We build equipment for small solar module plants, where cells are still scribed one at a time by hand.
We want to sell them an automatic laser scribing machine, and expect to build about 40 a year in our own assembly shop.

1. It takes 156 mm square silicon cells, about 0.2 mm thick and up to 20 g each. It scribes them for halves, thirds or quarters with no change of parts.
2. It handles 450 cells an hour when scribing thirds. One load holds at least 500 cells, and the finished stack has the same room.
3. Lines lie within 0.15 mm of their place, measured from the cell's edge, and are no wider than 50 µm.
4. It measures at most 1700 mm wide, 1150 mm deep and 2150 mm high over everything, and weighs at most 600 kg. Two people roll it into place, and it then stands level on the floor.
5. Operators fill and empty it standing, with the top of the stack 850 to 1100 mm above the floor, and open no door to do so.
6. Supply is 220 V single phase from a 20 A circuit, rated 2000 W, with shop air at 0.55 MPa.
7. It houses our standard 19 inch, 4U computer: face 482.6 x 177 mm, body 450 mm deep.
8. Silicon dust is caught at the cut and filtered. The filter is changed from the front.
9. It runs two shifts a day indoors, at 15 to 35 °C.
10. Electrics follow IEC 60204-1. Reaching in stops all hazardous motion, with safeguards placed to ISO 13855. Nobody around the machine is exposed to hazardous laser light.
11. Parts, bought and made, should cost under 28,000 US dollars a machine.

# The design

**What a thin cell allows**

At 450 an hour, each cell has 8 s. The cell weighs at most 0.2 N, so payload decides nothing; fragility does. Pushed edge to edge, a 0.2 mm cell buckles at about π² x 130,000 x 0.104 / 156² = 5.5 N. Positioning must therefore press far more gently than an air cylinder does. The other demands are a small spot, a line true to the cell's edge, and dust kept out of the guides.

**Moving the cell under the beam**

A scanner over a still cell would be fastest. Its lens must cover 156 mm, which means a focal length near 250 mm. With a 7 mm beam the ideal spot is 4 x 1.064 x 250 / (π x 7) = 48 µm, and real beam quality takes it past the 50 µm limit. A 100 mm lens gives 19 µm, or 29 µm at a beam quality factor of 1.5. So the lens stays close and the axes move.

A stacked XY table would make the fast axis carry the slow one. I split them: the chuck runs in X, and the head steps in Y on a gantry. The X axis then moves about 4.5 kg. The cell's edge starts 29 mm before the beam, so reaching 600 mm/s takes 0.6² / (2 x 0.029) = 6.2 m/s², or 28 N. A 1.27 N m motor on a 20 mm lead gives 2π x 0.9 x 1.27 / 0.02 = 359 N. That is generous, but the swing drive uses the same 400 W motor, so one spare serves both. Travel is 500 mm, though one pass over a cell needs only about 214.

**Four stations round one axis**

Cells go from feed magazine to centring table, chuck and receiving magazine. A straight shuttle could do this, but its rail would lie open above the cells. Three arms in a T on a sealed cam reducer move every cell one station on with a 90° swing, then return empty. At a radius of 285 mm the stations fit within the 900 mm deep frame.

The arms' inertia is about 0.1 kg m². Reaching 180°/s in 0.3 s takes 0.1 x 10.5, about 1 N m, against 11 N m allowed by the drive at 25:1.

A carried cell's corner sweeps 371 mm from the axis. On the centre line the nozzle's shroud would begin at 392 - 21 = 371 mm, so they would touch. The head therefore parks 100 mm behind the line, which leaves about 12 mm.

**Keeping the line true to the edge**

At the centring table, acetal rollers press the cell against four pins. The small cylinders pull with 24 N, enough to buckle it, so each push bar floats on two springs. Compressed 4 mm at 0.134 N/mm each, they press 1.1 N. The arm that carries the centred cell has fixed stems with bellows cups; the other two have sprung stems.

The chuck has 4.5 mm wide reliefs at 0, 26 and 39 mm on each side of its middle, for all three patterns. Its 48 holes of 2.5 mm hold with up to 236 mm² x 0.01 MPa = 2.4 N, and every strip lies on holes of its own. Speeding up takes 0.02 x 6.2 = 0.12 N, a friction of 0.05 at full suction; what the open nozzle leaves of it is to be measured.

**Six hundred cells at hand height**

Each magazine holds 120 mm of cells, about 600, weighing up to 600 x 0.02 = 12 kg. With platen, rods and yoke the lift carries 128 N. A 12 x 2 mm trapezoidal screw needs about 0.15 N m for that, against the stepper's 1.2 N m, and locks itself without a brake. The stack stays at 960 mm. Exchangeable cassettes would speed refilling, but fixed fences cost less and guide the stack over its whole travel.

**Where stiffness is worth paying for**

A welded, machined cabinet would be stiffer, but accuracy lives on the deck. The cabinet is bolted from 40 mm aluminium profiles, and the deck is two 15 mm chrome-plated steel plates, about 153 kg together. Two can be lifted in separately. The scribing axis and gantry are both screwed to the right one.

The gantry's legs are welded steel, since post, foot and gusset need only tabs and fillets. Each foot and beam seat keeps 1 mm of stock and is milled after welding, which removes the distortion.

**Forty a year, and no press tools**

The volume and the cost aim rule out castings and press tools of our own. Profiles are sawn and drilled in jigs. Panels are laser-cut and folded, with relieved corners and 1.5 mm of play for shims. Plates and blocks are milled, with pocket corners of 5.5 mm or more. Both linear axes share the extruded sections of base and cover, which need dies of their own, and the drive housing, tail block and carriage. Focus is set by hand on a bought slide, because every cell has the same thickness. Laser, motors, reducer, rails, screws, cylinders, light curtains and safety relay are bought.

**Dust, air and moving lines**

A nozzle 3 mm above the chuck's face draws dust off at the cut to a filter and blower in the base. Covers and wipers protect the rails. The chuck's vacuum tube runs in an energy chain of 75 mm radius. The arms' lines pass through a 0.8 m conduit arching into the hood, so 110° of swing twists them under 140° a metre. The fibre reaches the head in a free loop, laid out for bends of 120 mm.

**Building and servicing it**

Side frames are bolted flat, then joined; feet, castors and base equipment follow. The decks go in with the lifts already hung below. Then come the axes, gantry, head, swing drive, magazines, arms and hood, and last curtains, keyboard shelf and cables. The filter cartridge comes out towards the left front door. The lens's guard glass comes out with the nozzle cone.

**Check against the brief**

1. Cells and patterns: met, for 156 mm cells in halves, thirds and quarters; the head needs at most 100 + 39 = 139 of its 200 mm.
2. Load: met, about 600 cells in each magazine; 500 take 100 of its 120 mm. Rate: to be tested. Head strokes take 1.2 s, the two swings 1.6 s and scribing thirds 3.2 s, so 6 s in all with one pass a line. The 2 s left must cover gripping, releasing and any further passes. Refilling interrupts the curtains and stops the machine.
3. Line position and width: to be tested; the spot is calculated at 29 µm. The errors of centring, transfer and axes, with the drift from 15 to 35 °C, have yet to be added up against 0.15 mm.
4. Size: met, 1530 x 1120 x 1952 mm. Mass: estimated at 510 kg, to be weighed. Castors and levelling feet are fitted; rolling by two people is to be tested.
5. Loading: met, at 960 mm through open sides, once the arms are swung off the magazine in question.
6. Supply: voltage met, with all mains units for 220 V; they draw 5.5 + 1.2 + 1.8 + 1.2 + 1.2 = 10.9 A of the 20 A. Air met: at 0.55 MPa the pushers pull 24 N and need 1.1 N. Nameplates add up to 2100 W, but the three servos don't all work at full power together (the scribing axis's load takes 28 N x 0.6 m/s = 17 W); 2000 W is to be tested.
7. Computer: met; its 177 mm face fits the 260 mm high fascia, and its 450 mm body the 820 mm deep hood.
8. Dust: filter access met (120 mm cartridge, 630 mm door bay), capture to be tested.
9. Duty: to be tested. Each pick cylinder makes about 4.3 million double strokes a year (450 x 2 x 16 h x 300 days), so its seals should wear first. Cooling at 35 °C isn't shown: the heat in base and hood must be worked out against their fans.
10. IEC 60204-1: to be tested. ISO 13855: missed. The arms pass about 80 mm behind the front curtain, while a hand at 2 m/s needs 200 mm for a stop of 0.1 s, plus 8 mm for each millimetre of resolution above 14. The curtains' field also starts some 200 mm above the deck. Laser exposure: missed. Curtains stop no light, and only the nozzle shrouds the beam. I traded enclosure for open loading; until screens are added, the machine may run only in a controlled laser area with eyewear. To cure both misses before release, locked screens that stop 1064 nm light must close every side from deck to hood, with a powered one at each magazine that opens by itself once beam and motion have stopped, and can't crush a hand as it closes. Keyboard and mouse lie on a steel shelf in front of the deck, since on the deck these screens would shut them in. Cooling, stopping time and escaping light, also through the hood's fans, are then to be tested, and mass, cost and refilling time grow. The model doesn't have the screens yet: their panes, seals, drives and interlocks are still to be worked out.
11. Cost: not costed; every part has to be priced against the 28,000 dollars before release. Profiles, shared axis pieces, fixed fences, hand focus and no press tools serve it.

One more weak spot: the fibre's stiffness is unknown, so its loop must be watched over the whole travel on the first machine.

design.py (build123d, millimetres) builds the pieces and their assembly, and ends with product, the parts list, where each made piece names the folder of its shop programs. Part 1 of 6:

FILE: design.py
"""Automatic laser scribing machine for 156 mm solar cells.

Three swinging arms pass each cell from the feed magazine to a centring table, to a vacuum chuck and to the
receiving magazine. The chuck runs in X under a fibre laser head, which steps in Y on a gantry and
parks at the rear while the arms swing.
"""
import math
from collections import defaultdict
from functools import cache
from itertools import cycle, product as combinations

from build123d import *


UP, DOWN, RIGHT, LEFT, BACK, FRONT = (0, 0, 1), (0, 0, -1), (1, 0, 0), (-1, 0, 0), (0, 1, 0), (0, -1, 0)
CUT = Mode.SUBTRACT

# Metric screws: pitch, clearance hole, counterbore, cap head, button head (across, high), key, nut (flats, high)
PITCH = {3: 0.5, 4: 0.7, 5: 0.8, 6: 1, 8: 1.25, 10: 1.5, 12: 1.75, 16: 2}
CORE = {3: 2.5, 4: 3.3, 5: 4.2, 6: 5, 8: 6.8, 10: 8.5}
CLEAR = {3: 3.4, 4: 4.5, 5: 5.5, 6: 6.6, 8: 9, 10: 11}
SINK = {3: 6.5, 4: 8, 5: 9.5, 6: 11, 8: 14, 10: 18}
CAP_HEAD = {3: 5.5, 4: 7, 5: 8.5, 6: 10, 8: 13, 10: 16}
BUTTON_HEAD = {3: (5.7, 1.65), 4: (7.6, 2.2), 5: (9.5, 2.75), 6: (10.5, 3.3)}
KEY = {3: 2.5, 4: 3, 5: 4, 6: 5, 8: 6, 10: 8}
NUT = {4: (7, 3.2), 5: (8, 4.7), 6: (10, 5.2), 12: (18, 6), 16: (24, 8)}

# Cabinet
WIDTH = 1500
DEPTH = 900
HEIGHT = 1680
CELL = 40  # profile series 40, slot 8
SLOT = 8.2
LIP = 4.5
SLOT_WIDE = 20
SLOT_DEEP = 12.2
SLOT_FLOOR = 11.6
SKIN = 2.2
BOLT_SINK, END_THREAD = 14.5, 24
# Frame's underside, deck rails' top, hood's underside
BASE_Z = 110
RAIL_Z = 740
HOOD_Z = 1300
EAVES_Z = HEIGHT - CELL
LONG, SHORT = WIDTH - 4 * CELL, DEPTH - 4 * CELL  # between the uprights
INNER_W, INNER_D = WIDTH - 2 * CELL, DEPTH - 2 * CELL
POST_L, POST_Z = EAVES_Z - BASE_Z, (EAVES_Z + BASE_Z) / 2
BAY_H, BAY_Z = RAIL_Z - BASE_Z - 4 * CELL, (RAIL_Z + BASE_Z) / 2  # the base's openings
RAIL_SLOTS = (BASE_Z + 20, BASE_Z + 60, RAIL_Z - 60, RAIL_Z - 20, HOOD_Z + 20, HOOD_Z + 60, EAVES_Z - 20)
CORNER_BOLTS_Z = (BAY_Z, 1470)
BEAMS_X, BEARERS_X = (-420, 0, 420), (-560, -210)
ROOF_BOLT = 90  # from the rail's ends
STRIP_W = 11
STRIP_PROUD = 1
STRIP_BARB = 0.35
SHEET = 1.5
PAN_DEEP = 30
DOOR_DEEP = 15
DOOR_GAP = 2.5
PAN_PLAY = 1.5  # a fixed panel stands on one rail, and is shimmed to the other
FASCIA_H, HOOD_SIDE_H = EAVES_Z - HOOD_Z - 2 * CELL, EAVES_Z - HOOD_Z - 3 * CELL
FASCIA_Z, HOOD_SIDE_Z = EAVES_Z - CELL - FASCIA_H / 2, EAVES_Z - CELL - HOOD_SIDE_H / 2
FRONT_BAY, SIDE_BAY = LONG / 2 - CELL, (SHORT - CELL) / 2
LONG_FIXINGS, SHORT_FIXINGS = (-645, 200, 645), (-220, 220)  # panel screws
WINDOW_T = 8
WINDOW_GAP = 5.5
WINDOW_FIX = 180
LATCH_DEEP = 16.5
DOOR_HOLES_Z = 9.5
MAGNET_FIX = 14
HINGE_H = 48
HINGE_LEAF = 29
HINGE_T = 5
HINGE_RISE = 159
HINGE_HOLES = 14
LATCH_W = 30
LATCH_H = 88
LATCH_IN = 54
LATCH_CUT = (24, 66)
LATCH_SCREWS = 39
# From the corner post's inner edge
FOOT_PLATE_T = 20
FOOT_PLATE_X = (-175, CELL)
FOOT_PLATE_Y = (-CELL, 70)
FOOT_BOLTS = ((20, -20), (-20, -20), (20, 20))
FOOT_TIE = (-163, -20)
FOOT_AT = (-9, 9)
CASTOR_AT = (-122, 5)
CASTOR_HOLES = 27
CASTOR_TRAIL = 22
CASTOR_DROP = 50
WHEEL_D = 56
FAN = 120
FAN_T = 25
FAN_HOLES = 52.5
FAN_BORE = 115
DOOR_FAN = (-20, -145)
CURTAIN_W = 36
CURTAIN_D = 50
CURTAIN_L = 358
CURTAIN_Z = 1117
CURTAIN_OUT = 20
CURTAIN_FIX = 134
BRACKET_T = 2
BRACKET_H = 24
BRACKET_LEG = 32
BRACKET_HOLE = 13

# Controls, placed from the fascia's middle
# 19 inch rack, 4U
RACK_W = 482.6
RACK_H = 177
RACK_BODY = 430
RACK_DEEP = 450
RACK_HOLES = (232.5, 50.8)
RACK_AT = (sum(BEARERS_X) / 2, 5)
RACK_LOCK = (78, 45, 14)
RACK_LAMP = (-5, 6, 14)
RACK_DISK_LAMP = (-5, -9, 14)
TOUCH_AT = (55, 21)
TOUCH = (200, 147)
TOUCH_CUT = (192, 138)
TOUCH_SCREEN = (155, 88)
TOUCH_DEEP = 30
TOUCH_FIX = 85
MONITOR_AT = (387, 10)
MONITOR = (276, 170)
MONITOR_CUT = (246, 160)
MONITOR_SCREEN = (222, 140)
MONITOR_HOLES = (131, 58)
BUTTON_V = -91
BUTTON_PITCH = 40
BUTTON_HOLE = 16.2
BUTTONS_U = [TOUCH_AT[0] + k * BUTTON_PITCH for k in range(-2, 3)]
TOWER_AT = (-645, -375)
TOWER_D = 54
TOWER_TIER = 40
TOWER_TIERS = (140, 184, 228)
TOWER_HOLES = 20
# Keyboard shelf, from the middle of its seat on the deck's front edge: wide, deep, thick
KEY_SHELF_AT = (420, -DEPTH / 2)
KEY_SHELF = (480, (-154, 28), 3)
KEY_SHELF_FIX = ((-200, 0, 200), 14)
KEYBOARD_AT = (340, -527)
KEYBOARD = (304, 146)
KEY_PITCH = 19
KEYS_TOP = 21
MOUSE_AT = (580, -527)
SHELF_T = 2
SHELF_TOP = 310
SHELF_L = 360
SHELF_Y = -200
SHELF_FOOT = 38
SHELF_FIX = 150
SHELF_H = FASCIA_Z + RACK_AT[1] - (RACK_H - 4) / 2 - HOOD_Z - CELL

# Deck and stations
DECK_T, WORK_Z = 15, 960
DECK_Z = RAIL_Z + DECK_T
WINDOW_Z = (HOOD_Z + DECK_Z) / 2
DECK_BOLTS = ((60, 430), (380, 430), (640, 430), (420, 220), (730, 265))  # in each quarter
DECK_EARTH = (90, 230)
SWING_X = -260
SWING_Y = -40
REACH = 285
WAFER = 156
# Bearings of the stations from the swing axis
CHUCK_WAY = 0
RECEIVE_WAY = 90
FEED_WAY = 180
CENTRING_WAY = 270
HOSE_D = 36
HOSE_HOLE = 48
FUME_HOSE = (62, -305)
DUST_HOSE = (-260, -360)
CABLE_HOLE, CABLE_HOLES = 30, {"gantry": (292, -252), "fibre": (266, 275), "motors": (-362, -40), "valves": (-628, -162), "cover": (-513, -205),
                                "feed": (-675, -40), "receiving": (-260, 370)}
WIDE_HOLES = (FUME_HOSE, DUST_HOSE, CABLE_HOLES["fibre"])  # the collimator stays on its fibre, and passes through the deck

# Linear modules; x runs from the ball screw's fixed shoulder, z from the base's underside
MODULE_W = 135
MODULE_H = 78
MODULE_SIDE = 57
MODULE_WALL = 5.5
MODULE_FLOOR = 11
MODULE_STOCK = 1  # on the extrusion's underside and floor, which are milled
COVER_W = 108
COVER_T = 5.5
COVER_SKIRT = 8
COVER_SCREWS = 40
SCREW_Z = 42
SCREW_D = 16
SCREW_NUT_D = 28
SCREW_NUT_HOLES = 13.4
# Size 15 rails
GUIDE_Y = 38
GUIDE_Z = 9
GUIDE_W = 15
GUIDE_PITCH = 60
GUIDE_START = 26
BLOCK_H = 28
BLOCK_X = 33
BLOCK_HOLES = 13
BLOCK_SINK = 15
CARRIAGE_L = 130
CARRIAGE_HOME = 106
CARRIAGE_DECK = 68
CARRIAGE_TOP = 82
WING_Y = 62
WING_HOLES = (-45, -15, 45)
KEEL_Z, WING_Z = SCREW_Z - 21, MODULE_SIDE + 2  # the carriage's undersides
HOUSING_L = 80
HOUSING_W = 100
HOUSING_WALL = 21
HOUSING_FOOT = 27
HOUSING_BOLTS = (-29, 43)
HOUSING_PINS = (-39, 37)
RETAINER_T = 6
RETAINER_HOLES = (17, 14)
BUFFER_AT = (36, 52)
BUFFER_L = 20
NIP = 0.5  # the fixed bearings stand so far out of their housing, and the retainer clamps them
SHAFT_FLAT, PIN_GRIP = 0.5, 0.02  # flats under set screws; holes for free-standing pins are reamed so much under size
TAIL_T = 14
TAIL_BOLTS = 23
TAIL_PINS = 11
OVERRUN = 15  # from the end of travel to the buffer
LIMIT_OUT = 16  # a limit switch trips 4 past the end of travel, and leaves 11 to brake in
END_CAP_T = 12
END_CAP_SCREWS = 53
MOUNT_Y = 18
MOUNT_SINK = 4
MOTOR_NOTCH = (-108, 34, 40)  # place, floor, wide; open, so that the motor's cables go in with their plugs on
FUME_CLIPS = ((45, 125), 32)
END_PLATE = (44, 18)
END_PLATE_Z = 17
END_PLATE_FIX = 16
SENSOR_Z = 46
DOG_T = 8
HOME_OFFSET = 35
KNOCK_OUT = 3
FIXED_SEAT = 28
FLOATING_SEAT = 26
SMALL_DOWEL = 5
LARGE_DOWEL = 8
X_TRAVEL = 500
X_LEAD = 20
X_START = -44
X_MOUNTS = (180, 400, 640)
X_ORIGIN = -96
Y_TRAVEL = 200
Y_LEAD = 10
Y_START = -167
Y_MOUNTS = (30, 180, 380)
Y_ORIGIN = -195
# 60 mm servo flange
SERVO = 60
SERVO_SPIGOT = 50
SERVO_HOLES = 24.75
SERVO_SHAFT = 14
SERVO_400_L = 112
SERVO_200_L = 85

# Chuck
CHUCK = 166
CHUCK_T = 10
CHUCK_POSTS = (40, 42)
CHUCK_SCREWS = 75
VACUUM_PITCH = 22
VACUUM_HOLE = 2.5
VACUUM_ROWS = (13, 32.5, 50, 66)  # on each side; every strip of a cell lies on holes of its own
SCRIBE_LINES = (0, WAFER / 6, WAFER / 4)  # on each side: halves, thirds and quarters
CHAMBER = 138
CHAMBER_DEEP = 4
RELIEF_DEEP = 1.5
SADDLE_T, SADDLE_Z = 10, DECK_Z + CARRIAGE_TOP
CHUCK_OFFSET = SWING_X + REACH - X_ORIGIN - CARRIAGE_HOME
CHUCK_POST_L = WORK_Z - 2 * CHUCK_T - SADDLE_Z - SADDLE_T
VACUUM_TUBE = 12
VACUUM_PORT_X = 56
VACUUM_ELBOW = (15, 24)  # its socket's height and reach
# The vacuum tube's energy chain runs behind the scribe module
CHAIN_Y = 90
CHAIN_H = 19
CHAIN_R = 75
CHAIN_SPARE = 25  # a link stays straight at the moving end, even on the buffer
CHAIN_END = (24, 34, 3)
CHAIN_END_FIX = 13.5
CHAIN_ARM_X = 12
CHAIN_ARM_T = 3
CHAIN_ARM_FIX = (44, 60)
CHAIN_RISE = 80  # standoffs under the arm, so that the chain's runs lie two radii apart
CHAIN_ARM_Z = SADDLE_T + CHAIN_RISE
CHAIN_FIXED = (325, SWING_Y + CHAIN_Y)  # near the middle of the travel, just past the gantry's foot
DECK_PORT = (460, CHAIN_FIXED[1])

# Fume line: a hose to the elbow behind the front gusset, and a tube from there to the nozzle
FUME_TUBE = 16
FUME_BORE = 12
ELBOW = 44
ELBOW_AT = (-35, 180)  # on the gusset
ELBOW_SCREWS = (-15, (-8, -42))
ELBOW_DROP = 30
SPIGOT_D = 30
SPIGOT_SEAT = 8
SPIGOT_L = 26

# Gantry and laser head
GANTRY_X = 285
GANTRY_T = 15
GANTRY_STOCK = 1  # milled off the foot's underside and the beam's seat after welding
GANTRY_TAB = (40, 10)  # post and gusset stand in slots of the foot
GUSSET_TAB_X = -70
TAB_PLAY = 0.4
GANTRY_POSTS_Y = (-340, 130)
GANTRY_W = 100
GANTRY_TOP = 1295
GANTRY_FOOT = (-140, 25)
GANTRY_FOOT_W = 136
GANTRY_BOLTS = ((-122, -45), 48)
GANTRY_PINS = (-85, 48)
GUSSET_FOOT = 117
GUSSET_TOP = 48
BEAM_Z = 1215
BEAM_Y = (-380, 225)
BEAM_LINES = (-51, -26)
BEAM_LINE_DEEP = 1.5
BEAM_BOLTS = (22, 43)
BEAM_H = MODULE_W + 1
BEAM_EARTH = (-228, -36)
HEAD_PLATE_T = 8
HEAD_OFFSET = 51
FOCAL = 98
NOZZLE_GAP = 3
STAGE_W = 40
STAGE_L = 110
STAGE_T = 22
STAGE_TABLE = 50
STAGE_LOW = 23
STAGE_FIX = (12, 40)
STAGE_HOLES = 14
FOCUS_TRAVEL = (-2, 48)
BEAM_OUT = 26
BARREL_D = 34
CLAMP_H = 76
CLAMP_W = 46
CLAMP_EAR = 33
CLAMP_SLIT = 2
CLAMP_SINK = 8
TUBE_GRIP = 26  # the lens tube's share of the clamp; the collimator has the rest
CLAMP_SCREWS = (-25, (12.5, 39, 64))
COLLIMATOR_L = 195
CLAMP_Z = BEAM_Z - STAGE_LOW - STAGE_TABLE / 2 - CLAMP_H - WORK_Z  # the head's heights count from the work
NOZZLE_THREAD, SEAL_ROOT = (30, 1), 27.6
TUBE_Z = 60
CONE_TOP = 70
SPACER_THREAD = (28, 1)
SPACER_THREAD_Z = (73, 82)
SPACER_BORE = 12
OPTIC_D = 25
OPTIC_T = 2
OPTIC_RING = 1.6  # a cord of 2, squeezed
SPACER_Z = (CONE_TOP + 0.3, FOCAL - OPTIC_RING)
GLASS_Z = SPACER_Z[0] - OPTIC_RING - OPTIC_T
SHROUD_TOP = 54
SEALS_Z = (39, 51)
SUCTION_Z = 27

# Swing unit, from the swing axis
STAND_Z = 957
STAND_T = 16
STAND_X = (-85, 85)
STAND_Y = (-110, 110)
LEGS_Y = (-97, 100)
LEG_T = 15
LEG_W = 110
LEG_X = -10
LEG_BOLTS = 38
GEARBOX_X = 65
GEARBOX_Y = (-65, 85)
GEARBOX_H = 123
GEARBOX_BOLTS = ((-52, 40), (-52, 72))
GEARBOX_PINS_Y = 10
GEARBOX_PIN = (12, 8)  # in the table, and in the gearbox
CAM_Y = 40
CAM_Z = 1020
SWING_RATIO = 10
FLANGE_Z = 1094
FLANGE_BOLTS = 19
HUB_PILOT = 30.05
HUB_PIN = 27
# HTD 5M
BELT_SPAN = 115
BELT_PITCH = 5
MOTOR_PULLEY = (20, 26)  # teeth, hub
CAM_PULLEY = (50, 40)
PULLEY_X = 67
MOTOR_PLATE_T = 12
MOTOR_PLATE_BOLTS = 37
BELT_SETTING = (-2, 5)  # the motor slides down to tension the belt, and up to free it
GUARD_W = 100
GUARD_Z = (868, 1075)
GUARD_DEEP = 45
GUARD_T = 1.2
GUARD_FIX = ((CAM_Y - 38, 900), (CAM_Y + 38, 900))
HUB_D = 132
HUB_T = 10
STOP_R = 55
STOP_PIN_WAY = 108
STOP_PAST = 7  # degrees from the end of the range, where a limit switch trips, to the buffer
STOP_BLOCK = (14, 36, 12.5)
STOP_SCREWS = 11
STOP_BUFFER = (12, 11, 6.5)  # across, long, height of its axis
SWING_SENSOR_R = STOP_R + 15.5  # the sensors' faces stand 1.5 off the pin
LIMIT_PAST = 5  # degrees from the end of the range to a limit sensor's middle
SWING_HOME = 30  # degrees of swing; the home sensor lies out of the limit sensors' fields
SWING_RANGE = (-10, 100)
ARM_W = 36
ARM_T = 12
ARM_R = (26, 195)
ARM_BOLTS = (42, 57)
ARM_PINS = ((34, -11), (58, 11))
ARM_PIN_HOLE = 5.02  # the dowels are tight in the hub, and an arm lifts off them
ARM_Z = FLANGE_Z + HUB_T + ARM_T  # the arms' upper face
SLIDER_T = 8
SLIDER_R = (140, 250)
SLIDER_BOLTS = (152, 172)
EJECTOR_R = 112
EJECTOR_FIX = 15
MANIFOLD_R = 194
PICK_R = 227
PICK_FIX = 15
PICK_STROKE = 30
# Wide, thick, long, rod plate
SHORT_CYLINDER = (42, 24, 52, 6)
LONG_CYLINDER = (44, 21, 80, 14)
PUSH_CYLINDER = (40, 16, 44, 8)
PICK_PORTS = (12, 10)  # from the cylinder's ends
PUSH_PORTS = (15, (6, 38))
THROTTLE = (9, 17)  # a speed controller's socket: height and reach
CUPS = (28, 25)
CUP_H = 8
CUP_PLATE_T = 5
RIGID_PLATE_T = 10
CUP_SQUEEZE = 0.8  # the lips give so much on a bare table, and 1 on a cell
CUP_Z = WORK_Z + PICK_STROKE - CUP_SQUEEZE
BELLOWS_H = 15
BELLOWS_SQUEEZE = 2.3  # about half the stroke of the bellows cups on the fixed stems
BELLOWS_Z = WORK_Z + PICK_STROKE - BELLOWS_SQUEEZE
CUP_PLATE_Z = ARM_Z - SHORT_CYLINDER[2] - 1 - SHORT_CYLINDER[3] - CUP_PLATE_T
RIGID_PLATE_Z = ARM_Z - LONG_CYLINDER[2] - 1 - LONG_CYLINDER[3] - RIGID_PLATE_T
STEM_TOP = 28
CONDUIT_CUP_H = 48
CONDUIT_PORT_Z = 24
CONDUIT_D = 26
CONDUIT_THREAD = (25, 1.5)
CONDUIT_CUP_FIX = 6.5
CONDUIT_ARCH = 1545
CONDUIT_CLIPS = (215, 255)
DISTRIBUTOR_Y = 365
DISTRIBUTOR_FIX = 22

# Magazines, lifts and centring table; x points away from the swing axis
TABLE_Z = 917
TABLE_T = 12
TABLE = 204
TABLE_OUT = 124
TABLE_POSTS = 88
PLATEN = 140
PLATEN_T = 8
FENCE_W = 154
FENCE_H = 60
FENCE_T = 2
FENCE_LOW = DECK_Z + 3 - TABLE_Z  # the fences go on down to the deck, and close the lift's well against fingers
FLARE, FLARE_L = 20, 10  # the lead-in at the top, in degrees, and its length
FENCE_FOOT = (20, 130, 14)
FENCE_FIX = (13, 22)
FENCE_R, FENCE_SETTING = WAFER / 2 + 1.5, 3
FEED_SHIFT = 3  # of the feed magazine, so that a cell lands clear of the datum pins
JET_AT = (113, 42)
JET_POST = 18
JET_POST_W = 28
JET_ASIDE = 7  # jet and sensor lie side by side
JET_H = 75
EYE_Z = WORK_Z - TABLE_Z  # the stack sensors look along the top cell
JET_Z = EYE_Z - 2  # the jets strike the edges of the top cells
LIFT_TRAVEL = 120
LIFT_LEAD = 2
LIFT_RODS = 45
ROD_D = 12
BUSH_D = 21
BUSH_L = 57
BUSH_HOLES = 11.3
YOKE_T = 12
YOKE_Z = DECK_Z + 6 - BUSH_L - 2
HANGER_X = 42
HANGER_T = 12
HANGER_L = 190
HANGER_BOLTS = 12
# NEMA 23
LIFT_PLATE_T = 10
STEPPER = 57
STEPPER_HOLES = 23.57
STEPPER_SPIGOT = 38.1
LIFT_NUT_HOLES = 14
CENTRING = 190
CENTRING_T = 10
CENTRING_POSTS = 65
CENTRING_POST_D = 14
POST_SEAT = (12, 2.5)  # a post's top sits in the table
POST_PILOT = (10, 14)  # and its pilot in the deck
POST_WASHER = (6.4, 17, 3)
TIE_SADDLES_Y = -427
ROLLER_D = 10
ROLLERS = 30
PUSH_STROKE = 10
PUSH_R = 22
PUSH_FIX = (10, 34)
PUSH_OVER = 1
BAR_FLOAT = 3
BAR_PIN_L = 25
BAR_BUSH = (10, 15)
BAR_GUIDE = BAR_BUSH[1] + 1.5  # to the spring's seat
ROLLER_PIN_L = 14
SHOULDER_D = 5
# Two springs press 1 N on a cell, which buckles at 5 N
SPRING_D = 6.6
SPRING_WIRE = 0.4
SPRING_COILS = 7
SPRING_FREE = 11.5
TABLE_POST_L = TABLE_Z - TABLE_T - DECK_Z
CENTRING_POST_L = WORK_Z - CENTRING_T + POST_SEAT[1] - DECK_Z
ROD_L = WORK_Z - PLATEN_T - YOKE_Z

# Inside the base
FLOOR_T = 2.5
FLOOR_RIM = 20
FLOOR_BOLTS = 388
FLOOR_Z = BASE_Z + 2 * CELL + FLOOR_T
SOURCE_AT = (CABLE_HOLES["fibre"][0], -130)
SOURCE = (215, 286, 95)
SOURCE_FIX = (118, 120)
BLOWER_AT = (-250, 60)
BLOWER_FIX = (60, 50)
MOUNT_H = 20
FILTER_AT = (-110, -290)
FILTER = (380, 170, 250)
FILTER_FIX = (202, 60)
FILTER_DOOR = (-70, -FILTER[1] / 2, 115)  # it faces the left front door
CARTRIDGE = (120, 150)
CHUCK_VALVE_AT = (90, 40, FILTER[2])
RELIEF_VALVE_AT = (-30, 20, FILTER[2])
PLATE_AT = (355, 432)
PLATE = (704, 430)
PLATE_T = 4
PLATE_FIX = (335, 190)
SUPPLY_FIX = (75, 63.5)
CLINCH_HOLE = 6.4
EARTH_BAR_FIX = 62
FLOOR_STUD_Z = 13
HOSE_BORE = 32
VALVE_H = 62
BLOWER_INLET = (35, -80, 32)
SERVO_DRIVES_U = (-280, -210, -140)
STEPPER_DRIVES_U = (-65, -10)
SUPPLY_U = 175
ROW_V = 110
# Top-hat rail 35 x 7.5, EN 60715
DIN_RAIL_U = -100
DIN_RAIL_L = 500
DIN_RAIL_FIX = 200
DUCT_L = 640
DUCT_FIX = 280
DIN_UNITS = {"PLC": ((-275,), 150, 90, 75), "PLC extension": ((-191,), 18, 90, 75), "Safety relay": ((-145,), 67.5, 100, 110),
             "Contactor": ((-86, -40), 45, 77, 86), "Motor starter": ((-4,), 22.5, 100, 110),
             "Residual current breaker": ((28,), 36, 85, 72), "Terminal row": ((90,), 80, 50, 45)}  # places, wide, high, deep
BOARD_U = 217
BOARD = (116, 86)
BOARD_T = 1.6
BOARD_FIX = (53, 38)
BOARD_RISE = 10
MAINS_FILTER_U = 312
BOARD_R = 2
BOARD_TERMINALS = (50, 20)
FUSE_AT = (-26.75, 32)
EARTH_AT = (140, -190)
FIBRE_D = 7
FIBRE_BEND = 120
FIBRE_ARCH = 320  # the service loop's top over the collimator
FIBRE_CLIPS = (-43, -13)  # from the beam's middle; low, so that the loop can swell as the head comes near
ROUND_LOOP = ((40, -230), (340, -230))  # the hood's leads pass these corners, clear of the fibre's sweep
CLIP_T = 1.5
CLIP_EAR = 8
LOOM_Y = 130
LOOM_RING = (100, 52)
BOX = (220, 36, 36)
BOX_FIX = 102
BOX_TRUNK = (18, 16)  # a trunk socket's length and height
HOOD_LOOM_Z = 1590
LOOM_Z = RAIL_Z - 2 * CELL - LOOM_RING[1] / 2 - 2
ISOLATOR_AT = (-265, 190)  # over 0.6 m from the floor (IEC 60204-1), and beside the panel's top screw
ISOLATOR_FIX = 24
GLAND_AT = (-200, -150)
AIR_LEADS_AT = (170, -110)
AIR_UNIT_W = 44
AIR_PORT_Z = 26
REGULATOR_AT = (40, -30)
BRANCH_W = 20
HAND_VALVE_AT = (REGULATOR_AT[0] - AIR_UNIT_W, REGULATOR_AT[1])
DUMP_VALVE_AT = (REGULATOR_AT[0] + AIR_UNIT_W + BRANCH_W, REGULATOR_AT[1])
UNIONS_AT = {"valves": (200, REGULATOR_AT[1]), "ejectors": (200, REGULATOR_AT[1] + 70)}
EXHAUST_AT = (130, -180)
EXHAUST_FIX = 28
REGULATOR_FIX = 14
REAR_FAN = (20, 100)


# ---------------------------------------------------------------- features

def pm(a, about=0):
    return about - a, about + a


def grid(*axes):
    """All points that the values along each axis give."""
    return list(combinations(*[a if isinstance(a, (tuple, list)) else (a,) for a in axes]))


def polar(r, angle, z=0):
    return r * math.cos(math.radians(angle)), r * math.sin(math.radians(angle)), z


def at(origin=(0, 0, 0), z=UP, x=None):
    return Location(Plane(origin, x_dir=x, z_dir=z))


def block(x, y, z, mode=Mode.ADD):
    """A box. Each size is a span (from, to), or a width about the origin."""
    spans = [s if isinstance(s, tuple) else pm(s / 2) for s in (x, y, z)]
    with Locations(tuple(sum(s) / 2 for s in spans)):
        Box(*(abs(s[1] - s[0]) for s in spans), mode=mode)


def slab(x, y, z, r, mode=Mode.ADD):
    """A box with its upright edges rounded."""
    x, y = (s if isinstance(s, tuple) else pm(s / 2) for s in (x, y))
    with BuildSketch(Plane.XY.offset(z[0])) as outline:
        with Locations((sum(x) / 2, sum(y) / 2)):
            RectangleRounded(x[1] - x[0], y[1] - y[0], r)
    extrude(outline.sketch, z[1] - z[0], mode=mode)


def boss(points, out, d, length, mode=Mode.ADD):
    with Locations(*[at(p, out) for p in points]):
        Cylinder(d / 2, length, align=(Align.CENTER, Align.CENTER, Align.MIN), mode=mode)


def disc(d, z0, z1, mode=Mode.ADD):
    boss([(0, 0, z0)], UP, d, z1 - z0, mode)


def hexagon(flats, z0, z1, mode=Mode.ADD):
    with BuildSketch(Plane.XY.offset(z0)) as outline:
        RegularPolygon(flats / 2, 6, major_radius=False)
    extrude(outline.sketch, z1 - z0, mode=mode)


def turned(*points, mode=Mode.ADD):
    """A body about Z from its half section (radius, z)."""
    with BuildSketch(Plane.XZ) as half:
        Polygon(*points, align=None)
    revolve(half.sketch, Axis.Z, mode=mode)


def drill(mouths, out, d, depth):
    """Holes from a face that looks along out."""
    boss(mouths, tuple(-v for v in out), d, depth, CUT)


def tap(mouths, out, m, depth):
    """Blind threads; the tap drill goes three pitches further."""
    drill(mouths, out, m, depth)
    drill(mouths, out, CORE[m], depth + 3 * PITCH[m])


def counterbore(mouths, out, m, depth, sink):
    drill(mouths, out, CLEAR[m], depth)
    drill(mouths, out, SINK[m], sink)


def lead_in(mouths, out, d, size=0.5):
    with Locations(*[at(p, out) for p in mouths]):
        Cone(d / 2 - size, d / 2 + size, 2 * size, align=(Align.CENTER, Align.CENTER, Align.MAX), mode=CUT)


def countersink(mouths, out, m, depth):  # ISO 10642
    drill(mouths, out, CLEAR[m], depth)
    lead_in(mouths, out, 1.62 * m, 0.31 * m)


def shaft_flat(d, z0, z1):
    """For a set screw at +y."""
    block(d, (d / 2 - SHAFT_FLAT, d), (z0, z1), CUT)


def flange(edge, out, length, height, t, up=UP):
    """A square bend of inner radius t and its leg. edge is the middle of the outer corner."""
    with BuildSketch(Plane(edge, x_dir=out, z_dir=Vector(out).cross(Vector(up)))) as section:
        with BuildLine():
            CenterArc((-2 * t, 2 * t), 2 * t, 270, 90)
            Polyline((0, 2 * t), (0, height), (-t, height), (-t, 2 * t))
            CenterArc((-2 * t, 2 * t), t, 270, 90)
            Line((-2 * t, t), (-2 * t, 0))
        make_face()
    extrude(section.sketch, length / 2, both=True)


def pan(w, h, deep, t=SHEET, y=0):
    """A sheet on z = 0 with four edges folded up and relieved corners."""
    block(w - 4 * t, pm(h / 2 - 3 * t, y), (0, t))
    block(w - 6 * t, pm(h / 2 - 2 * t, y), (0, t))
    for s in (-1, 1):
        flange((s * w / 2, y, 0), (s, 0, 0), h - 6 * t, deep, t)
        flange((0, y + s * h / 2, 0), (0, s, 0), w - 6 * t, deep, t)


# ---------------------------------------------------------------- standard parts

def make_cap_screw(m, length):
    with BuildPart() as screw:
        r = CAP_HEAD[m] / 2
        turned((0, -length), (m * 0.4, -length), (m / 2, m * 0.1 - length), (m / 2, 0), (r, 0), (r, m * 0.9), (r - m * 0.1, m), (0, m))
        hexagon(KEY[m], m * 0.45, m, CUT)
    return screw.part


def make_button_screw(m, length):
    with BuildPart() as screw:
        d, h = BUTTON_HEAD[m]
        turned((0, -length), (m / 2, -length), (m / 2, 0), (d / 2, 0), (d / 2, h * 0.2), (d * 0.4, h * 0.65), (d * 0.24, h), (0, h))
        hexagon(m * 0.6, h * 0.3, h, CUT)
    return screw.part


def make_countersunk_screw(m, length):
    with BuildPart() as screw:
        turned((0, -length), (m / 2, -length), (m / 2, -0.62 * m), (1.12 * m, 0), (0, 0))
        hexagon(m * 0.6, -m * 0.4, 0, CUT)
    return screw.part


def make_set_screw(m, length):
    with BuildPart() as screw:
        turned((0, -length), (m * 0.3, -length), (m / 2, m * 0.2 - length), (m / 2, 0), (0, 0))
        hexagon(m / 2, -m / 2, 0, CUT)
    return screw.part


def make_nut(m):
    with BuildPart() as nut:
        hexagon(NUT[m][0], 0, NUT[m][1])
        Hole(m / 2)
    return nut.part


def make_lock_nut():  # M5, with a nylon insert
    with BuildPart() as nut:
        hexagon(NUT[5][0], 0, NUT[5][1])
        turned((0, NUT[5][1]), (3.75, NUT[5][1]), (3.2, 6.2), (0, 6.2))
        Hole(2.5)
    return nut.part


def make_hammer_nut(m):  # slot 8; z = 0 is the profile's face, and the slot runs along x
    neck, head, low = SLOT - 0.4, SLOT_WIDE - 1, -LIP - 5
    with BuildPart() as nut:
        for length, rise in ((head, -5), (neck, 2.2)):  # two corners are round, so that it turns in; the sharp ones stop it square to the slot
            with BuildSketch(Plane.XY.offset(-LIP)) as outline:
                Rectangle(neck, length)
                fillet(outline.vertices().filter_by(lambda v: v.X * v.Y > 0), 3.5)
            extrude(amount=rise)
        with BuildSketch(Plane.YZ):
            for s in (-1, 1):
                with Locations((s * head / 2, low)):
                    RegularPolygon(2.5, 4)
        extrude(amount=neck, both=True, mode=CUT)
        with BuildSketch(Plane.YZ):  # spring leaves press on the slot's floor, and hold it in an upright slot; drawn as fitted
            Polygon((6, low + 0.2), (3.8, -SLOT_DEEP), (4.3, -SLOT_DEEP), (6.5, low + 0.2), align=None)
            mirror(about=Plane.YZ)
        extrude(amount=2, both=True)
        Hole(m / 2)
    return nut.part


def make_dowel(d, length):
    with BuildPart() as pin:
        disc(d, 0, length)
        chamfer(pin.edges().filter_by(GeomType.CIRCLE), d / 10)
    return pin.part


def make_diamond_pin():  # its head bears on two narrow lands in y, and has 0.14 of room each way in x
    shank, head = GEARBOX_PIN
    with BuildPart() as pin:
        disc(SMALL_DOWEL + PIN_GRIP, 0, shank)
        disc(SMALL_DOWEL - 0.05, shank, shank + head)
        ends = pin.edges().filter_by(GeomType.CIRCLE).sort_by(Axis.Z)
        chamfer([ends[0], ends[-1]], 0.5)
        with BuildSketch(Plane.XY.offset(shank)):
            Circle(SMALL_DOWEL)
            Polygon((2, 0), (0, 3), (-2, 0), (0, -3), mode=CUT)
        extrude(amount=head, mode=CUT)
    return pin.part


def make_shoulder_screw(length):  # M4; the shoulder seats on z = 0
    with BuildPart() as screw:
        r = SHOULDER_D / 2
        turned((0, -8), (2, -8), (2, -2), (1.5, -2), (1.5, 0), (r, 0), (r, length), (4.5, length), (4.5, length + 3.6), (4.1, length + 4), (0, length + 4))
        hexagon(2.5, length + 2, length + 4, CUT)
    return screw.part


def make_clinch_nut():
    with BuildPart() as nut:
        disc(8.7, 0, 2)
        disc(CLINCH_HOLE, -0.9, 0)
        Hole(2.5)
    return nut.part


def make_thread_insert():
    with BuildPart() as insert:
        disc(5, -8, 0)
        Hole(2)
    return insert.part


def make_earth_stud():
    with BuildPart() as stud:
        disc(4, 0, 12)
        chamfer(stud.edges().sort_by(Axis.Z)[-1], 0.45)
    return stud.part


def make_ring(bore, outside, width):
    with BuildPart() as ring:
        disc(outside, 0, width)
        Hole(bore / 2)
    return ring.part


def make_standoff(m, flats, length, stud):
    with BuildPart() as post:
        hexagon(flats, 0, length)
        disc(m, -stud, 0)
        disc(m, length - 2 * m, length, CUT)
    return post.part


def make_push_in_fitting(m=5, tube=4, bore=2.5, thread=4):
    with BuildPart() as fitting:
        disc(m, -thread, 0)
        hexagon(tube + 6, 0, 5)
        disc(tube + 5.5, 5, 14)
        disc(tube + 3, 14, 17)
        disc(bore, -thread, 6, CUT)
        disc(tube, 6, 17, CUT)
    return fitting.part


def push_in_elbow(m, thread, bore, tube, socket):
    """The tube leaves along +x."""
    high, reach = socket
    disc(m, -thread, 0)
    hexagon(tube + 5, 0, 4)
    disc(tube + 4.5, 4, high + tube / 2 + 3)
    boss([(0, 0, high)], RIGHT, tube + 4, reach)
    disc(bore, -thread, high + bore / 2 + 0.5, CUT)
    drill([(reach, 0, high)], RIGHT, bore - 0.2, reach)
    drill([(reach, 0, high)], RIGHT, tube, 11)


def make_vacuum_elbow():
    with BuildPart() as elbow:
        push_in_elbow(12, 7, 8.5, VACUUM_TUBE, VACUUM_ELBOW)
    return elbow.part


def make_speed_controller():
    with BuildPart() as controller:
        push_in_elbow(5, 3.5, 2.2, 4, THROTTLE)
        hexagon(7, 14, 16)  # lock nut
        disc(5, 16, 23)  # needle
    return controller.part


def clip_middle(d):
    return 0, -d / 2 - CLIP_EAR, d / 2 + CLIP_T


def make_p_clip(d):  # the line runs along x
    _, y, z = clip_middle(d)
    with BuildPart() as clip:
        block(12, (y, 6), (0, CLIP_T))
        boss([(-6, y, z)], RIGHT, d + 2 * CLIP_T - 0.2, 12)
        drill([(6, y, z)], RIGHT, d + 0.1, 12)
        Hole(CLEAR[4] / 2)
    return clip.part


def make_buffer(d, length, m, stud):
    with BuildPart() as buffer:
        disc(d, 0, length)
        fillet(buffer.edges().sort_by(Axis.Z)[-1], 2)
        disc(m, -stud, 0)
    return buffer.part


def make_grommet():
    with BuildPart() as grommet:
        r = CABLE_HOLE / 2
        turned((r - 2, 2), (r + 3, 2), (r + 3, 0), (r, 0), (r, -DECK_T), (r - 2, -DECK_T))
    return grommet.part


def make_hose_bush():  # flared at both ends, so that a hose runs through it
    with BuildPart() as bush:
        r = HOSE_HOLE / 2
        turned((r - 3, -2), (r - 2, 1), (r + 1, 3), (r + 4, 3), (r + 4, 0), (r, 0), (r, -DECK_T - 4), (r - 1, -DECK_T - 4), (r - 3, -DECK_T))
    return bush.part


def make_hose_clamp():
    with BuildPart() as clamp:
        disc(HOSE_D + 1.4, -4.5, 4.5)
        boss([(HOSE_D / 2 + 4, -10, 0)], BACK, 8, 22)  # worm
        Hole(HOSE_BORE / 2)
    return clamp.part


# ---------------------------------------------------------------- frame profiles, along z about their middle

def slot_outline():
    """A slot 8 in a face on y = 0 that looks along +y."""
    half = [(SLOT / 2, 1), (SLOT / 2, -LIP), (SLOT_WIDE / 2, -LIP), (SLOT_WIDE / 2, -8), (SLOT_FLOOR / 2, -SLOT_DEEP)]
    return [(-x, y) for x, y in half] + half[::-1]


@cache
def square_section(cells):
    """40 wide along x and one or two cells high."""
    a, b, void = CELL / 2, cells * CELL / 2, 5.6
    with BuildSketch() as section:
        Rectangle(2 * a, 2 * b)
        chamfer(section.vertices(), 1)
        with Locations(*[Location((s * a, y), -90 * s) for s in (-1, 1) for y in cores(cells)], Location((0, b)), Location((0, -b), 180)):
            Polygon(*slot_outline(), align=None, mode=CUT)
        with Locations(*grid(pm(a - SKIN - void / 2), pm(b - SKIN - void / 2))):
            Rectangle(void, void, mode=CUT)
        with Locations(*grid(0, cores(cells))):
            Circle(CORE[8] / 2, mode=CUT)
        if cells == 2:
            side = [(5.8, -12.2), (10.2, -7.8), (a - SKIN, -7.8), (a - SKIN, 7.8), (10.2, 7.8), (5.8, 12.2)]
            Polygon(*side, *[(-x, -y) for x, y in side], align=None, mode=CUT)
    return section.sketch


@cache
def round_section():
    """A quarter circle with a slot in each flat face."""
    with BuildSketch() as section:
        Circle(CELL)
        Rectangle(CELL, CELL, align=Align.MIN, mode=Mode.INTERSECT)
        with Locations(Location((CELL / 2, 0), 180), Location((0, CELL / 2), 90)):
            Polygon(*slot_outline(), align=None, mode=CUT)
        with Locations((CELL / 2, CELL / 2)):
            Circle(CORE[8] / 2, mode=CUT)
        void = [(33, 3), (37, 3), (35.5, 11), (32, 19), (28, 24), (28, 14.5), (33, 9.5)]
        Polygon(*void, align=None, mode=CUT)
        Polygon(*[(y, x) for x, y in void[::-1]], align=None, mode=CUT)
    return section.sketch


def cores(cells):
    return pm(CELL / 2) if cells == 2 else (0,)


def tapped_profile(cells, length):
    extrude(square_section(cells), length / 2, both=True)
    for s in (-1, 1):
        drill(grid(0, cores(cells), s * length / 2), (0, 0, s), 8, END_THREAD)


def make_upright():  # +x looks at the corner post, which hides the bolts
    with BuildPart() as upright:
        extrude(square_section(1), POST_L / 2, both=True)
        drill([(0, 0, -POST_L / 2)], DOWN, 8, 14)
        counterbore([(CELL / 2, 0, z - POST_Z) for z in RAIL_SLOTS], RIGHT, 8, CELL, BOLT_SINK)
        counterbore([(-CELL / 2, 0, z - POST_Z) for z in CORNER_BOLTS_Z], LEFT, 6, CELL, BOLT_SINK)
    return upright.part


def make_corner_post():
    with BuildPart() as post:
        extrude(round_section(), POST_L / 2, both=True)
        for s in (-1, 1):
            drill([(CELL / 2, CELL / 2, s * POST_L / 2)], (0, 0, s), 8, END_THREAD)
    return post.part


def make_long_rail():
    with BuildPart() as rail:
        tapped_profile(2, LONG)
        counterbore(grid(CELL / 2, cores(2), BEAMS_X), RIGHT, 8, CELL, BOLT_SINK)
        counterbore(grid(0, CELL, cores(2)), BACK, 8, 2 * CELL, CELL + BOLT_SINK)
    return rail.part


def make_side_rail():
    with BuildPart() as rail:
        tapped_profile(2, SHORT)
    return rail.part


def make_door_rail():
    with BuildPart() as rail:
        tapped_profile(2, SHORT)
        counterbore([(0, CELL, 0)], BACK, 8, 2 * CELL, CELL + BOLT_SINK)
    return rail.part


def make_cross_beam():
    with BuildPart() as beam:
        tapped_profile(2, INNER_D)
    return beam.part


def make_mullion():
    with BuildPart() as mullion:
        tapped_profile(2, BAY_H)
    return mullion.part


def make_side_mullion():
    with BuildPart() as mullion:
        tapped_profile(1, BAY_H)
    return mullion.part


def make_hood_rail():
    with BuildPart() as rail:
        tapped_profile(1, LONG)
        counterbore(grid(CELL / 2, 0, BEARERS_X), RIGHT, 8, CELL, BOLT_SINK)
    return rail.part


def make_head_rail(length=LONG):
    with BuildPart() as rail:
        tapped_profile(1, length)
        counterbore(grid(0, CELL / 2, pm(length / 2 - ROOF_BOLT)), BACK, 6, CELL, BOLT_SINK)
    return rail.part


def make_side_head_rail():
    return make_head_rail(SHORT)


def make_bearer():
    with BuildPart() as bearer:
        tapped_profile(1, INNER_D)
    return bearer.part


def make_roof_rail(length=INNER_W):
    with BuildPart() as rail:
        extrude(round_section(), length / 2, both=True)
    return rail.part


def make_side_roof_rail():
    return make_roof_rail(INNER_D)


def make_corner_cap():
    with BuildPart() as cap:
        Sphere(CELL, rotation=(0, 0, 180))
        block((0, CELL), (0, CELL), (0, CELL), Mode.INTERSECT)
        counterbore([(CELL / 2, CELL / 2, CELL)], UP, 8, CELL, CELL - 6)
    return cap.part


# Slot strips on the uprights stop at the hinges and at the light curtains' brackets: name, (from, to)
UPRIGHT_STRIPS = {
    "Foot strip": (BASE_Z, BAY_Z - HINGE_RISE - HINGE_H / 2 - 1),
    "Door strip": pm(HINGE_RISE - HINGE_H / 2 - 1, BAY_Z),
    "Deck strip": (BAY_Z + HINGE_RISE + HINGE_H / 2 + 1, CURTAIN_Z - CURTAIN_FIX - BRACKET_H / 2 - 1),
    "Curtain strip": pm(CURTAIN_FIX - BRACKET_H / 2 - 1, CURTAIN_Z),
    "Hood strip": (CURTAIN_Z + CURTAIN_FIX + BRACKET_H / 2 + 1, EAVES_Z),
    "Base strip": (BASE_Z, CURTAIN_Z - CURTAIN_FIX - BRACKET_H / 2 - 1),
    "Window strip": (BAY_Z + HINGE_RISE + HINGE_H / 2 + 1, EAVES_Z),
}
STRIPS = {"Long strip": LONG, "Side strip": SHORT, "Mullion strip": BAY_H, **{n: b - a for n, (a, b) in UPRIGHT_STRIPS.items()}}


def make_strip(name):  # snaps into a slot 8; y = 0 is the profile's face
    leg = SLOT / 2 - 0.05
    half = [(leg - 1, 0), (leg - 1, -6), (leg - 0.3, -6), (leg + STRIP_BARB + 0.05, -LIP - 0.3), (leg + STRIP_BARB + 0.05, -LIP - 0.05),
            (leg, -LIP - 0.05), (leg, 0), (STRIP_W / 2, 0), (STRIP_W / 2, STRIP_PROUD / 2), (STRIP_W / 2 - 1, STRIP_PROUD)]
    with BuildPart() as strip:
        with BuildSketch():
            Polygon(*half, *[(-x, y) for x, y in half[::-1]], align=None)
        extrude(amount=STRIPS[name] / 2, both=True)
    return strip.part


# ---------------------------------------------------------------- feet

def castor_holes(z):
    return grid(pm(CASTOR_HOLES, CASTOR_AT[0]), pm(CASTOR_HOLES, CASTOR_AT[1]), z)


def make_foot_plate():  # turned over, it serves the other hand
    top = FOOT_PLATE_T / 2
    with BuildPart() as plate:
        block(FOOT_PLATE_X, FOOT_PLATE_Y, FOOT_PLATE_T)
        corners = plate.edges().filter_by(Axis.Z).sort_by_distance((CELL, -CELL, 0))
        fillet(corners[1:], 4)
        fillet(plate.edges().filter_by(Axis.Z).sort_by_distance((CELL, -CELL, 0))[0], CELL)
        drill([(*p, top) for p in FOOT_BOLTS], UP, CLEAR[8], FOOT_PLATE_T)
        drill([(*FOOT_TIE, top)], UP, CLEAR[6], FOOT_PLATE_T)
        drill([(*FOOT_AT, top)], UP, 16, FOOT_PLATE_T)
        drill(castor_holes(top), UP, 6, FOOT_PLATE_T)
    return plate.part


def make_levelling_foot():
    with BuildPart() as foot:
        turned((0, 8), (39, 8), (39, 12), (30, 22), (14, 30), (8, 32), (8, 125), (0, 125))
        hexagon(22, 32, 42)
    return foot.part


def make_foot_pad():
    with BuildPart() as pad:
        disc(80, 0, 8)
        chamfer(pad.edges().filter_by(GeomType.CIRCLE), 1)
    return pad.part


def make_castor_fork():
    with BuildPart() as fork:
        with BuildSketch(Plane.YZ):
            Polygon((-28, -12), (-CASTOR_TRAIL - 10, -CASTOR_DROP - 7), (-CASTOR_TRAIL + 6, -CASTOR_DROP - 9), (24, -20), (24, -12), align=None)
        extrude(amount=20, both=True)
        block(33, 100, (-70, -16), CUT)
        slab(68, 68, (-3, 0), 6)
        disc(50, -12, -3)
        boss([(-21.5, -CASTOR_TRAIL, -CASTOR_DROP)], RIGHT, 8, 43)
        drill(grid(pm(CASTOR_HOLES), pm(CASTOR_HOLES), 0), UP, CLEAR[6], 3)
    return fork.part


def make_castor_wheel():
    with BuildPart() as wheel:
        disc(WHEEL_D, -16, 16)
        fillet(wheel.edges().filter_by(GeomType.CIRCLE), 5)
        Hole(4)
    return wheel.part

# ---------------------------------------------------------------- panels and doors; the outer face lies on z = 0, y points down

def fixed_panel(w, h, fixings):
    pan(w - PAN_PLAY, h - PAN_PLAY, PAN_DEEP, y=PAN_PLAY / 2)
    for s in (-1, 1):
        drill(grid(fixings, s * h / 2, CELL / 2), (0, s, 0), CLEAR[5], PAN_PLAY + SHEET)
    drill([((w - PAN_PLAY) / 2, 0, CELL / 2)], RIGHT, 4, SHEET)  # for the earth stud


def make_panel_shim():
    with BuildPart() as shim:
        slab(24, 24, (0, PAN_PLAY), 2)
        slab(6, (-3, 20), (0, PAN_PLAY), 2.9, CUT)
    return shim.part


def pierce(middle, d, du=0, dv=0):
    drill(set(grid(pm(du, middle[0]), pm(dv, -middle[1]), 0)), DOWN, d, SHEET)


def cut_out(middle, size):
    slab(pm(size[0] / 2, middle[0]), pm(size[1] / 2, -middle[1]), (0, SHEET), 1, CUT)


def fan_opening(middle):
    pierce(middle, FAN_BORE)
    pierce(middle, CLEAR[4], FAN_HOLES, FAN_HOLES)


def make_fascia():
    with BuildPart() as panel:
        fixed_panel(LONG, FASCIA_H, LONG_FIXINGS)
        cut_out(RACK_AT, (RACK_BODY + 2, RACK_H - 2))
        pierce(RACK_AT, CLEAR[6], *RACK_HOLES)
        cut_out(TOUCH_AT, TOUCH_CUT)
        cut_out(MONITOR_AT, MONITOR_CUT)
        pierce(MONITOR_AT, CLEAR[4], *MONITOR_HOLES)
        for u in BUTTONS_U:
            pierce((u, BUTTON_V), BUTTON_HOLE)
    return panel.part


def make_hood_back_panel():
    with BuildPart() as panel:
        fixed_panel(LONG, FASCIA_H, LONG_FIXINGS)
    return panel.part


def make_hood_side_panel():
    with BuildPart() as panel:
        fixed_panel(SHORT, HOOD_SIDE_H, SHORT_FIXINGS)
        fan_opening((0, 0))
    return panel.part


def make_left_panel():  # with outlet slots
    with BuildPart() as panel:
        fixed_panel(SHORT, BAY_H, SHORT_FIXINGS)
        with BuildSketch():
            with Locations((0, -120)):
                with GridLocations(120, 14, 3, 6):
                    SlotOverall(100, 6)
        extrude(amount=SHEET, mode=CUT)
    return panel.part


def make_rear_panel():
    with BuildPart() as panel:
        fixed_panel(FRONT_BAY, BAY_H, SHORT_FIXINGS)
    return panel.part


def make_inlet_panel():
    with BuildPart() as panel:
        fixed_panel(FRONT_BAY, BAY_H, SHORT_FIXINGS)
        pierce(ISOLATOR_AT, 12.5)
        pierce(ISOLATOR_AT, CLEAR[4], ISOLATOR_FIX, ISOLATOR_FIX)
        pierce(GLAND_AT, BUTTON_HOLE)
        for place in (AIR_LEADS_AT, *UNIONS_AT.values()):
            pierce(place, BUTTON_HOLE)
        for place in (HAND_VALVE_AT, REGULATOR_AT, DUMP_VALVE_AT):
            pierce(place, CLEAR[4], REGULATOR_FIX)
        pierce(EXHAUST_AT, HOSE_BORE + 1)
        pierce(EXHAUST_AT, CLEAR[4], EXHAUST_FIX)
        fan_opening(REAR_FAN)
    return panel.part


def make_roof_panel():
    with BuildPart() as panel:
        fixed_panel(INNER_W, INNER_D, LONG_FIXINGS)
        pierce(TOWER_AT, 12.5)
        pierce(TOWER_AT, CLEAR[4], TOWER_HOLES)
    return panel.part


def door(bay):
    """Hinged at +x."""
    pan(bay - 2 * DOOR_GAP, BAY_H - 2 * DOOR_GAP, DOOR_DEEP)
    for v in pm(HINGE_RISE):
        pierce(((bay - CELL) / 2, v), CLEAR[5], 0, HINGE_HOLES)
    cut_out((LATCH_IN - bay / 2, 0), LATCH_CUT)
    pierce((LATCH_IN - bay / 2, 0), CLEAR[3], 0, LATCH_SCREWS)
    drill([(bay / 2 - DOOR_GAP, 0, DOOR_HOLES_Z)], RIGHT, 4, SHEET)  # for the earth stud
    for s in (-1, 1):  # for the switch's magnet, either way up
        drill(grid(pm(MAGNET_FIX, LATCH_IN - bay / 2), s * (BAY_H / 2 - DOOR_GAP), DOOR_HOLES_Z), (0, s, 0), CLEAR[3], SHEET)


def make_front_door():
    with BuildPart() as leaf:
        door(FRONT_BAY)
    return leaf.part


def make_side_door():
    with BuildPart() as leaf:
        door(SIDE_BAY)
    return leaf.part


def make_fan_door():  # hangs the other way up
    with BuildPart() as leaf:
        door(SIDE_BAY)
        fan_opening((-DOOR_FAN[0], -DOOR_FAN[1]))
    return leaf.part


def make_window():  # keeps hands out; it is no laser screen
    with BuildPart() as pane:
        slab(SHORT - 2 * WINDOW_GAP, HOOD_Z - DECK_Z - 2 * DOOR_GAP, (0, WINDOW_T), 2)
        drill(grid(pm(SHORT / 2 - BRACKET_HOLE), pm(WINDOW_FIX), WINDOW_T), UP, CLEAR[5], WINDOW_T)  # room to grow round M4
    return pane.part


def hinge_leaf(x0):
    """The pin runs along y, and the leaf lies at +x."""
    slab((x0, HINGE_LEAF), HINGE_H, (0, HINGE_T), 3)
    countersink(grid(CELL / 2, pm(HINGE_HOLES), HINGE_T), UP, 5, HINGE_T)


def make_hinge_frame_leaf():
    with BuildPart() as leaf:
        hinge_leaf(HINGE_T + 0.3)
        for y in (-HINGE_H / 2, HINGE_H / 4):
            block((0, 10), (y, y + HINGE_H / 4), (0.5, HINGE_T))
            boss([(0, y, HINGE_T)], BACK, 9.6, HINGE_H / 4)
        boss([(0, -HINGE_H / 2, HINGE_T)], BACK, 5, HINGE_H)
    return leaf.part


def make_hinge_door_leaf():
    with BuildPart() as leaf:
        hinge_leaf(HINGE_T + 0.3)
        knuckle = HINGE_H / 2 - 0.2
        block((0, 10), knuckle, (0.5, HINGE_T))
        boss([(0, -knuckle / 2, HINGE_T)], BACK, 9.6, knuckle)
        boss([(0, -knuckle / 2, HINGE_T)], BACK, 5.1, knuckle, CUT)
    return leaf.part


def make_latch_case():
    with BuildPart() as case:
        slab(LATCH_W, LATCH_H, (0, 5), 4)
        chamfer(case.edges().group_by(Axis.Z)[-1], 1)
        slab(LATCH_CUT[0] - 0.4, LATCH_CUT[1] - 0.4, (-LATCH_DEEP, 0), 2)
        drill([(0, -28, 5)], UP, 13, 1)  # key barrel
        block(1.5, pm(4, -28), (2, 5), CUT)
        drill(grid(0, pm(LATCH_SCREWS), 0), DOWN, 3, 4.2)
        Hole(4.05)
    return case.part


def make_latch_lever():
    with BuildPart() as lever:
        slab(19, (-14, 38), (5.05, 8), 3)
        disc(8, -LATCH_DEEP - 0.05, 6)
        disc(4, -LATCH_DEEP - 0.05, -6, CUT)
    return lever.part


def make_latch_tongue():  # enters the mullion's slot with 0.65 to spare; it sits on a square of the spindle
    with BuildPart() as tongue:
        slab((-LATCH_IN - 8, 9), 18, (0, 2.95), 4)
        Hole(CLEAR[4] / 2)
    return tongue.part


def make_door_switch():  # also the door's stop
    with BuildPart() as switch:
        slab(60, (DOOR_DEEP - CELL / 2, 14), (0, 13), 2)
        counterbore([(0, 0, 13)], UP, 5, 13, 6)
    return switch.part


def make_door_magnet():
    with BuildPart() as magnet:
        slab(2 * MAGNET_FIX + 12, 9, (0, 10), 2)
        drill(grid(pm(MAGNET_FIX), 0, 0), DOWN, 3, 8)
    return magnet.part


def make_fan_frame():
    with BuildPart() as frame:
        slab(FAN, FAN, (0, FAN_T), 6)
        Hole(FAN_BORE / 2)
        disc(42, 0, 3.4)
        block(FAN - 2, 4, (0, 3.4))
        block(4, FAN - 2, (0, 3.4))
        drill(grid(pm(FAN_HOLES), pm(FAN_HOLES), 0), DOWN, 4, FAN_T)
    return frame.part


def make_fan_rotor():
    with BuildPart() as rotor:
        disc(42, 3.4, FAN_T - 1)
        with PolarLocations(37, 7):
            with Locations((0, 0, 14)):
                Box(37, 24, 1.2, rotation=(40, 0, 0))
    return rotor.part


def make_fan_grille():
    with BuildPart() as grille:
        slab(FAN + 4, FAN + 4, (0, 10), 6)
        for d in range(112, 20, -16):
            disc(d, 0, 10, CUT)
            disc(d - 11, 7, 10)
        block(FAN, 4, (7, 10))
        block(4, FAN, (7, 10))
        counterbore(grid(pm(FAN_HOLES), pm(FAN_HOLES), 10), UP, 4, 10, 5)
    return grille.part


# ---------------------------------------------------------------- light curtains

def make_curtain_bar():  # its back lies on x = 0, and the beams leave along -x
    with BuildPart() as bar:
        slab((-CURTAIN_W, 0), CURTAIN_D, pm(CURTAIN_L / 2 - 9), 4)
        block((-CURTAIN_W, 2 - CURTAIN_W), 16, CURTAIN_L, CUT)
        drill(grid(0, CURTAIN_OUT - BRACKET_HOLE - CURTAIN_D / 2, pm(CURTAIN_FIX)), RIGHT, 4, 8)
    return bar.part


def make_curtain_lens():  # with the two end caps
    with BuildPart() as lens:
        block((-CURTAIN_W, 2 - CURTAIN_W), 16, CURTAIN_L - 18)
        for z in (-CURTAIN_L / 2, CURTAIN_L / 2 - 9):
            slab((-CURTAIN_W, 0), CURTAIN_D, (z, z + 9), 4)
    return lens.part


def make_curtain_bracket():
    with BuildPart() as bracket:
        block((2 * BRACKET_T, BRACKET_LEG), BRACKET_H, (0, BRACKET_T))
        flange((0, 0, 0), LEFT, BRACKET_H, CURTAIN_OUT, BRACKET_T)
        drill([(CELL / 2 + 2, 0, 0)], DOWN, CLEAR[5], BRACKET_T)
        drill([(0, 0, BRACKET_HOLE)], LEFT, CLEAR[4], BRACKET_T)
    return bracket.part


# ---------------------------------------------------------------- controls; z = 0 is the fascia's face

def make_computer():
    with BuildPart() as case:
        block(RACK_BODY, RACK_H - 4, (-RACK_DEEP, 0))
        slab(RACK_W, RACK_H, (0, 3), 2)
        slab(RACK_BODY - 10, RACK_H, (3, 14), 3)
        with Locations(*grid([-190 + 9 * k for k in range(17)], 0, 14)):  # air inlet
            Box(4, 140, 6, mode=CUT)
        slab((-25, 195), 150, (12.5, 14), 4, CUT)  # seam round the drive door
        slab((-23, 193), 146, (12.5, 14), 3)
        drill([RACK_LOCK, RACK_LAMP], UP, 8, 6)
        boss([RACK_DISK_LAMP], UP, 6, 1.5)
        for x in pm(RACK_BODY / 2 + 2):  # handles
            with BuildSketch(Plane.YZ.offset(x - 5)):
                Polygon((-86, 3), (86, 3), (66, 40), (-66, 40), align=None)
                Polygon((-64, 3), (64, 3), (54, 28), (-54, 28), align=None, mode=CUT)
            extrude(amount=10)
        drill(grid(pm(RACK_HOLES[0]), (*pm(RACK_HOLES[1]), *pm(RACK_HOLES[1] + 12), *pm(RACK_HOLES[1] - 12)), 3), UP, CLEAR[6], 3)
    return case.part


def make_computer_lock():
    with BuildPart() as lock:
        disc(15, 0, 4)
        disc(8, -6, 0)
        slab(2, (-10, 10), (4, 22), 0.5)  # key
        boss([(0, -19, 15)], UP, 26, 2)  # ring, with the spare key on it
        boss([(0, -19, 15)], UP, 23, 2, CUT)
        boss([(0, -38, 15)], UP, 14, 2)
        block(6, (-62, -42), (15, 17))
    return lock.part


def make_computer_lamp():
    with BuildPart() as lamp:
        disc(10, 0, 2)
        disc(8, -6, 0)
    return lamp.part


def make_computer_shelf():
    with BuildPart() as shelf:
        block(SHELF_TOP - 4 * SHELF_T, SHELF_L, (0, SHELF_T))
        for s in (-1, 1):
            wall = SHELF_TOP / 2
            flange((s * wall, 0, 0), (s, 0, 0), SHELF_L, SHELF_H / 2, SHELF_T)
            flange((s * (wall - SHELF_T), 0, SHELF_H), (-s, 0, 0), SHELF_L, SHELF_H / 2, SHELF_T, DOWN)
            block((s * (wall + SHELF_T), s * (wall + SHELF_FOOT)), SHELF_L, (SHELF_H - SHELF_T, SHELF_H))
        drill(grid([x - RACK_AT[0] for x in BEARERS_X], pm(SHELF_FIX), SHELF_H), UP, CLEAR[5] + 1, SHELF_T)
    return shelf.part


def make_touch_panel():
    with BuildPart() as panel:
        slab(*TOUCH, (0, 6), 4)
        chamfer(panel.edges().group_by(Axis.Z)[-1], 1.5)
        block(*TOUCH_SCREEN, (4, 6), CUT)
        slab(TOUCH_CUT[0] - 0.4, TOUCH_CUT[1] - 0.4, (-TOUCH_DEEP, 0), 2)
        drill(grid(pm(TOUCH_FIX), 0, -TOUCH_DEEP), DOWN, 4, 8)
    return panel.part


def make_panel_clip():
    reach = TOUCH_CUT[0] / 2 - TOUCH_FIX
    with BuildPart() as clip:
        block((-7, reach + 5), 20, (-TOUCH_DEEP - 2, -TOUCH_DEEP))
        block((reach + 1, reach + 5), 20, (-TOUCH_DEEP, -SHEET))
        Hole(CLEAR[4] / 2)
    return clip.part


def make_screen(size):
    with BuildPart() as glass:
        block(size[0] - 2.4, size[1] - 2.4, (4, 5))
    return glass.part
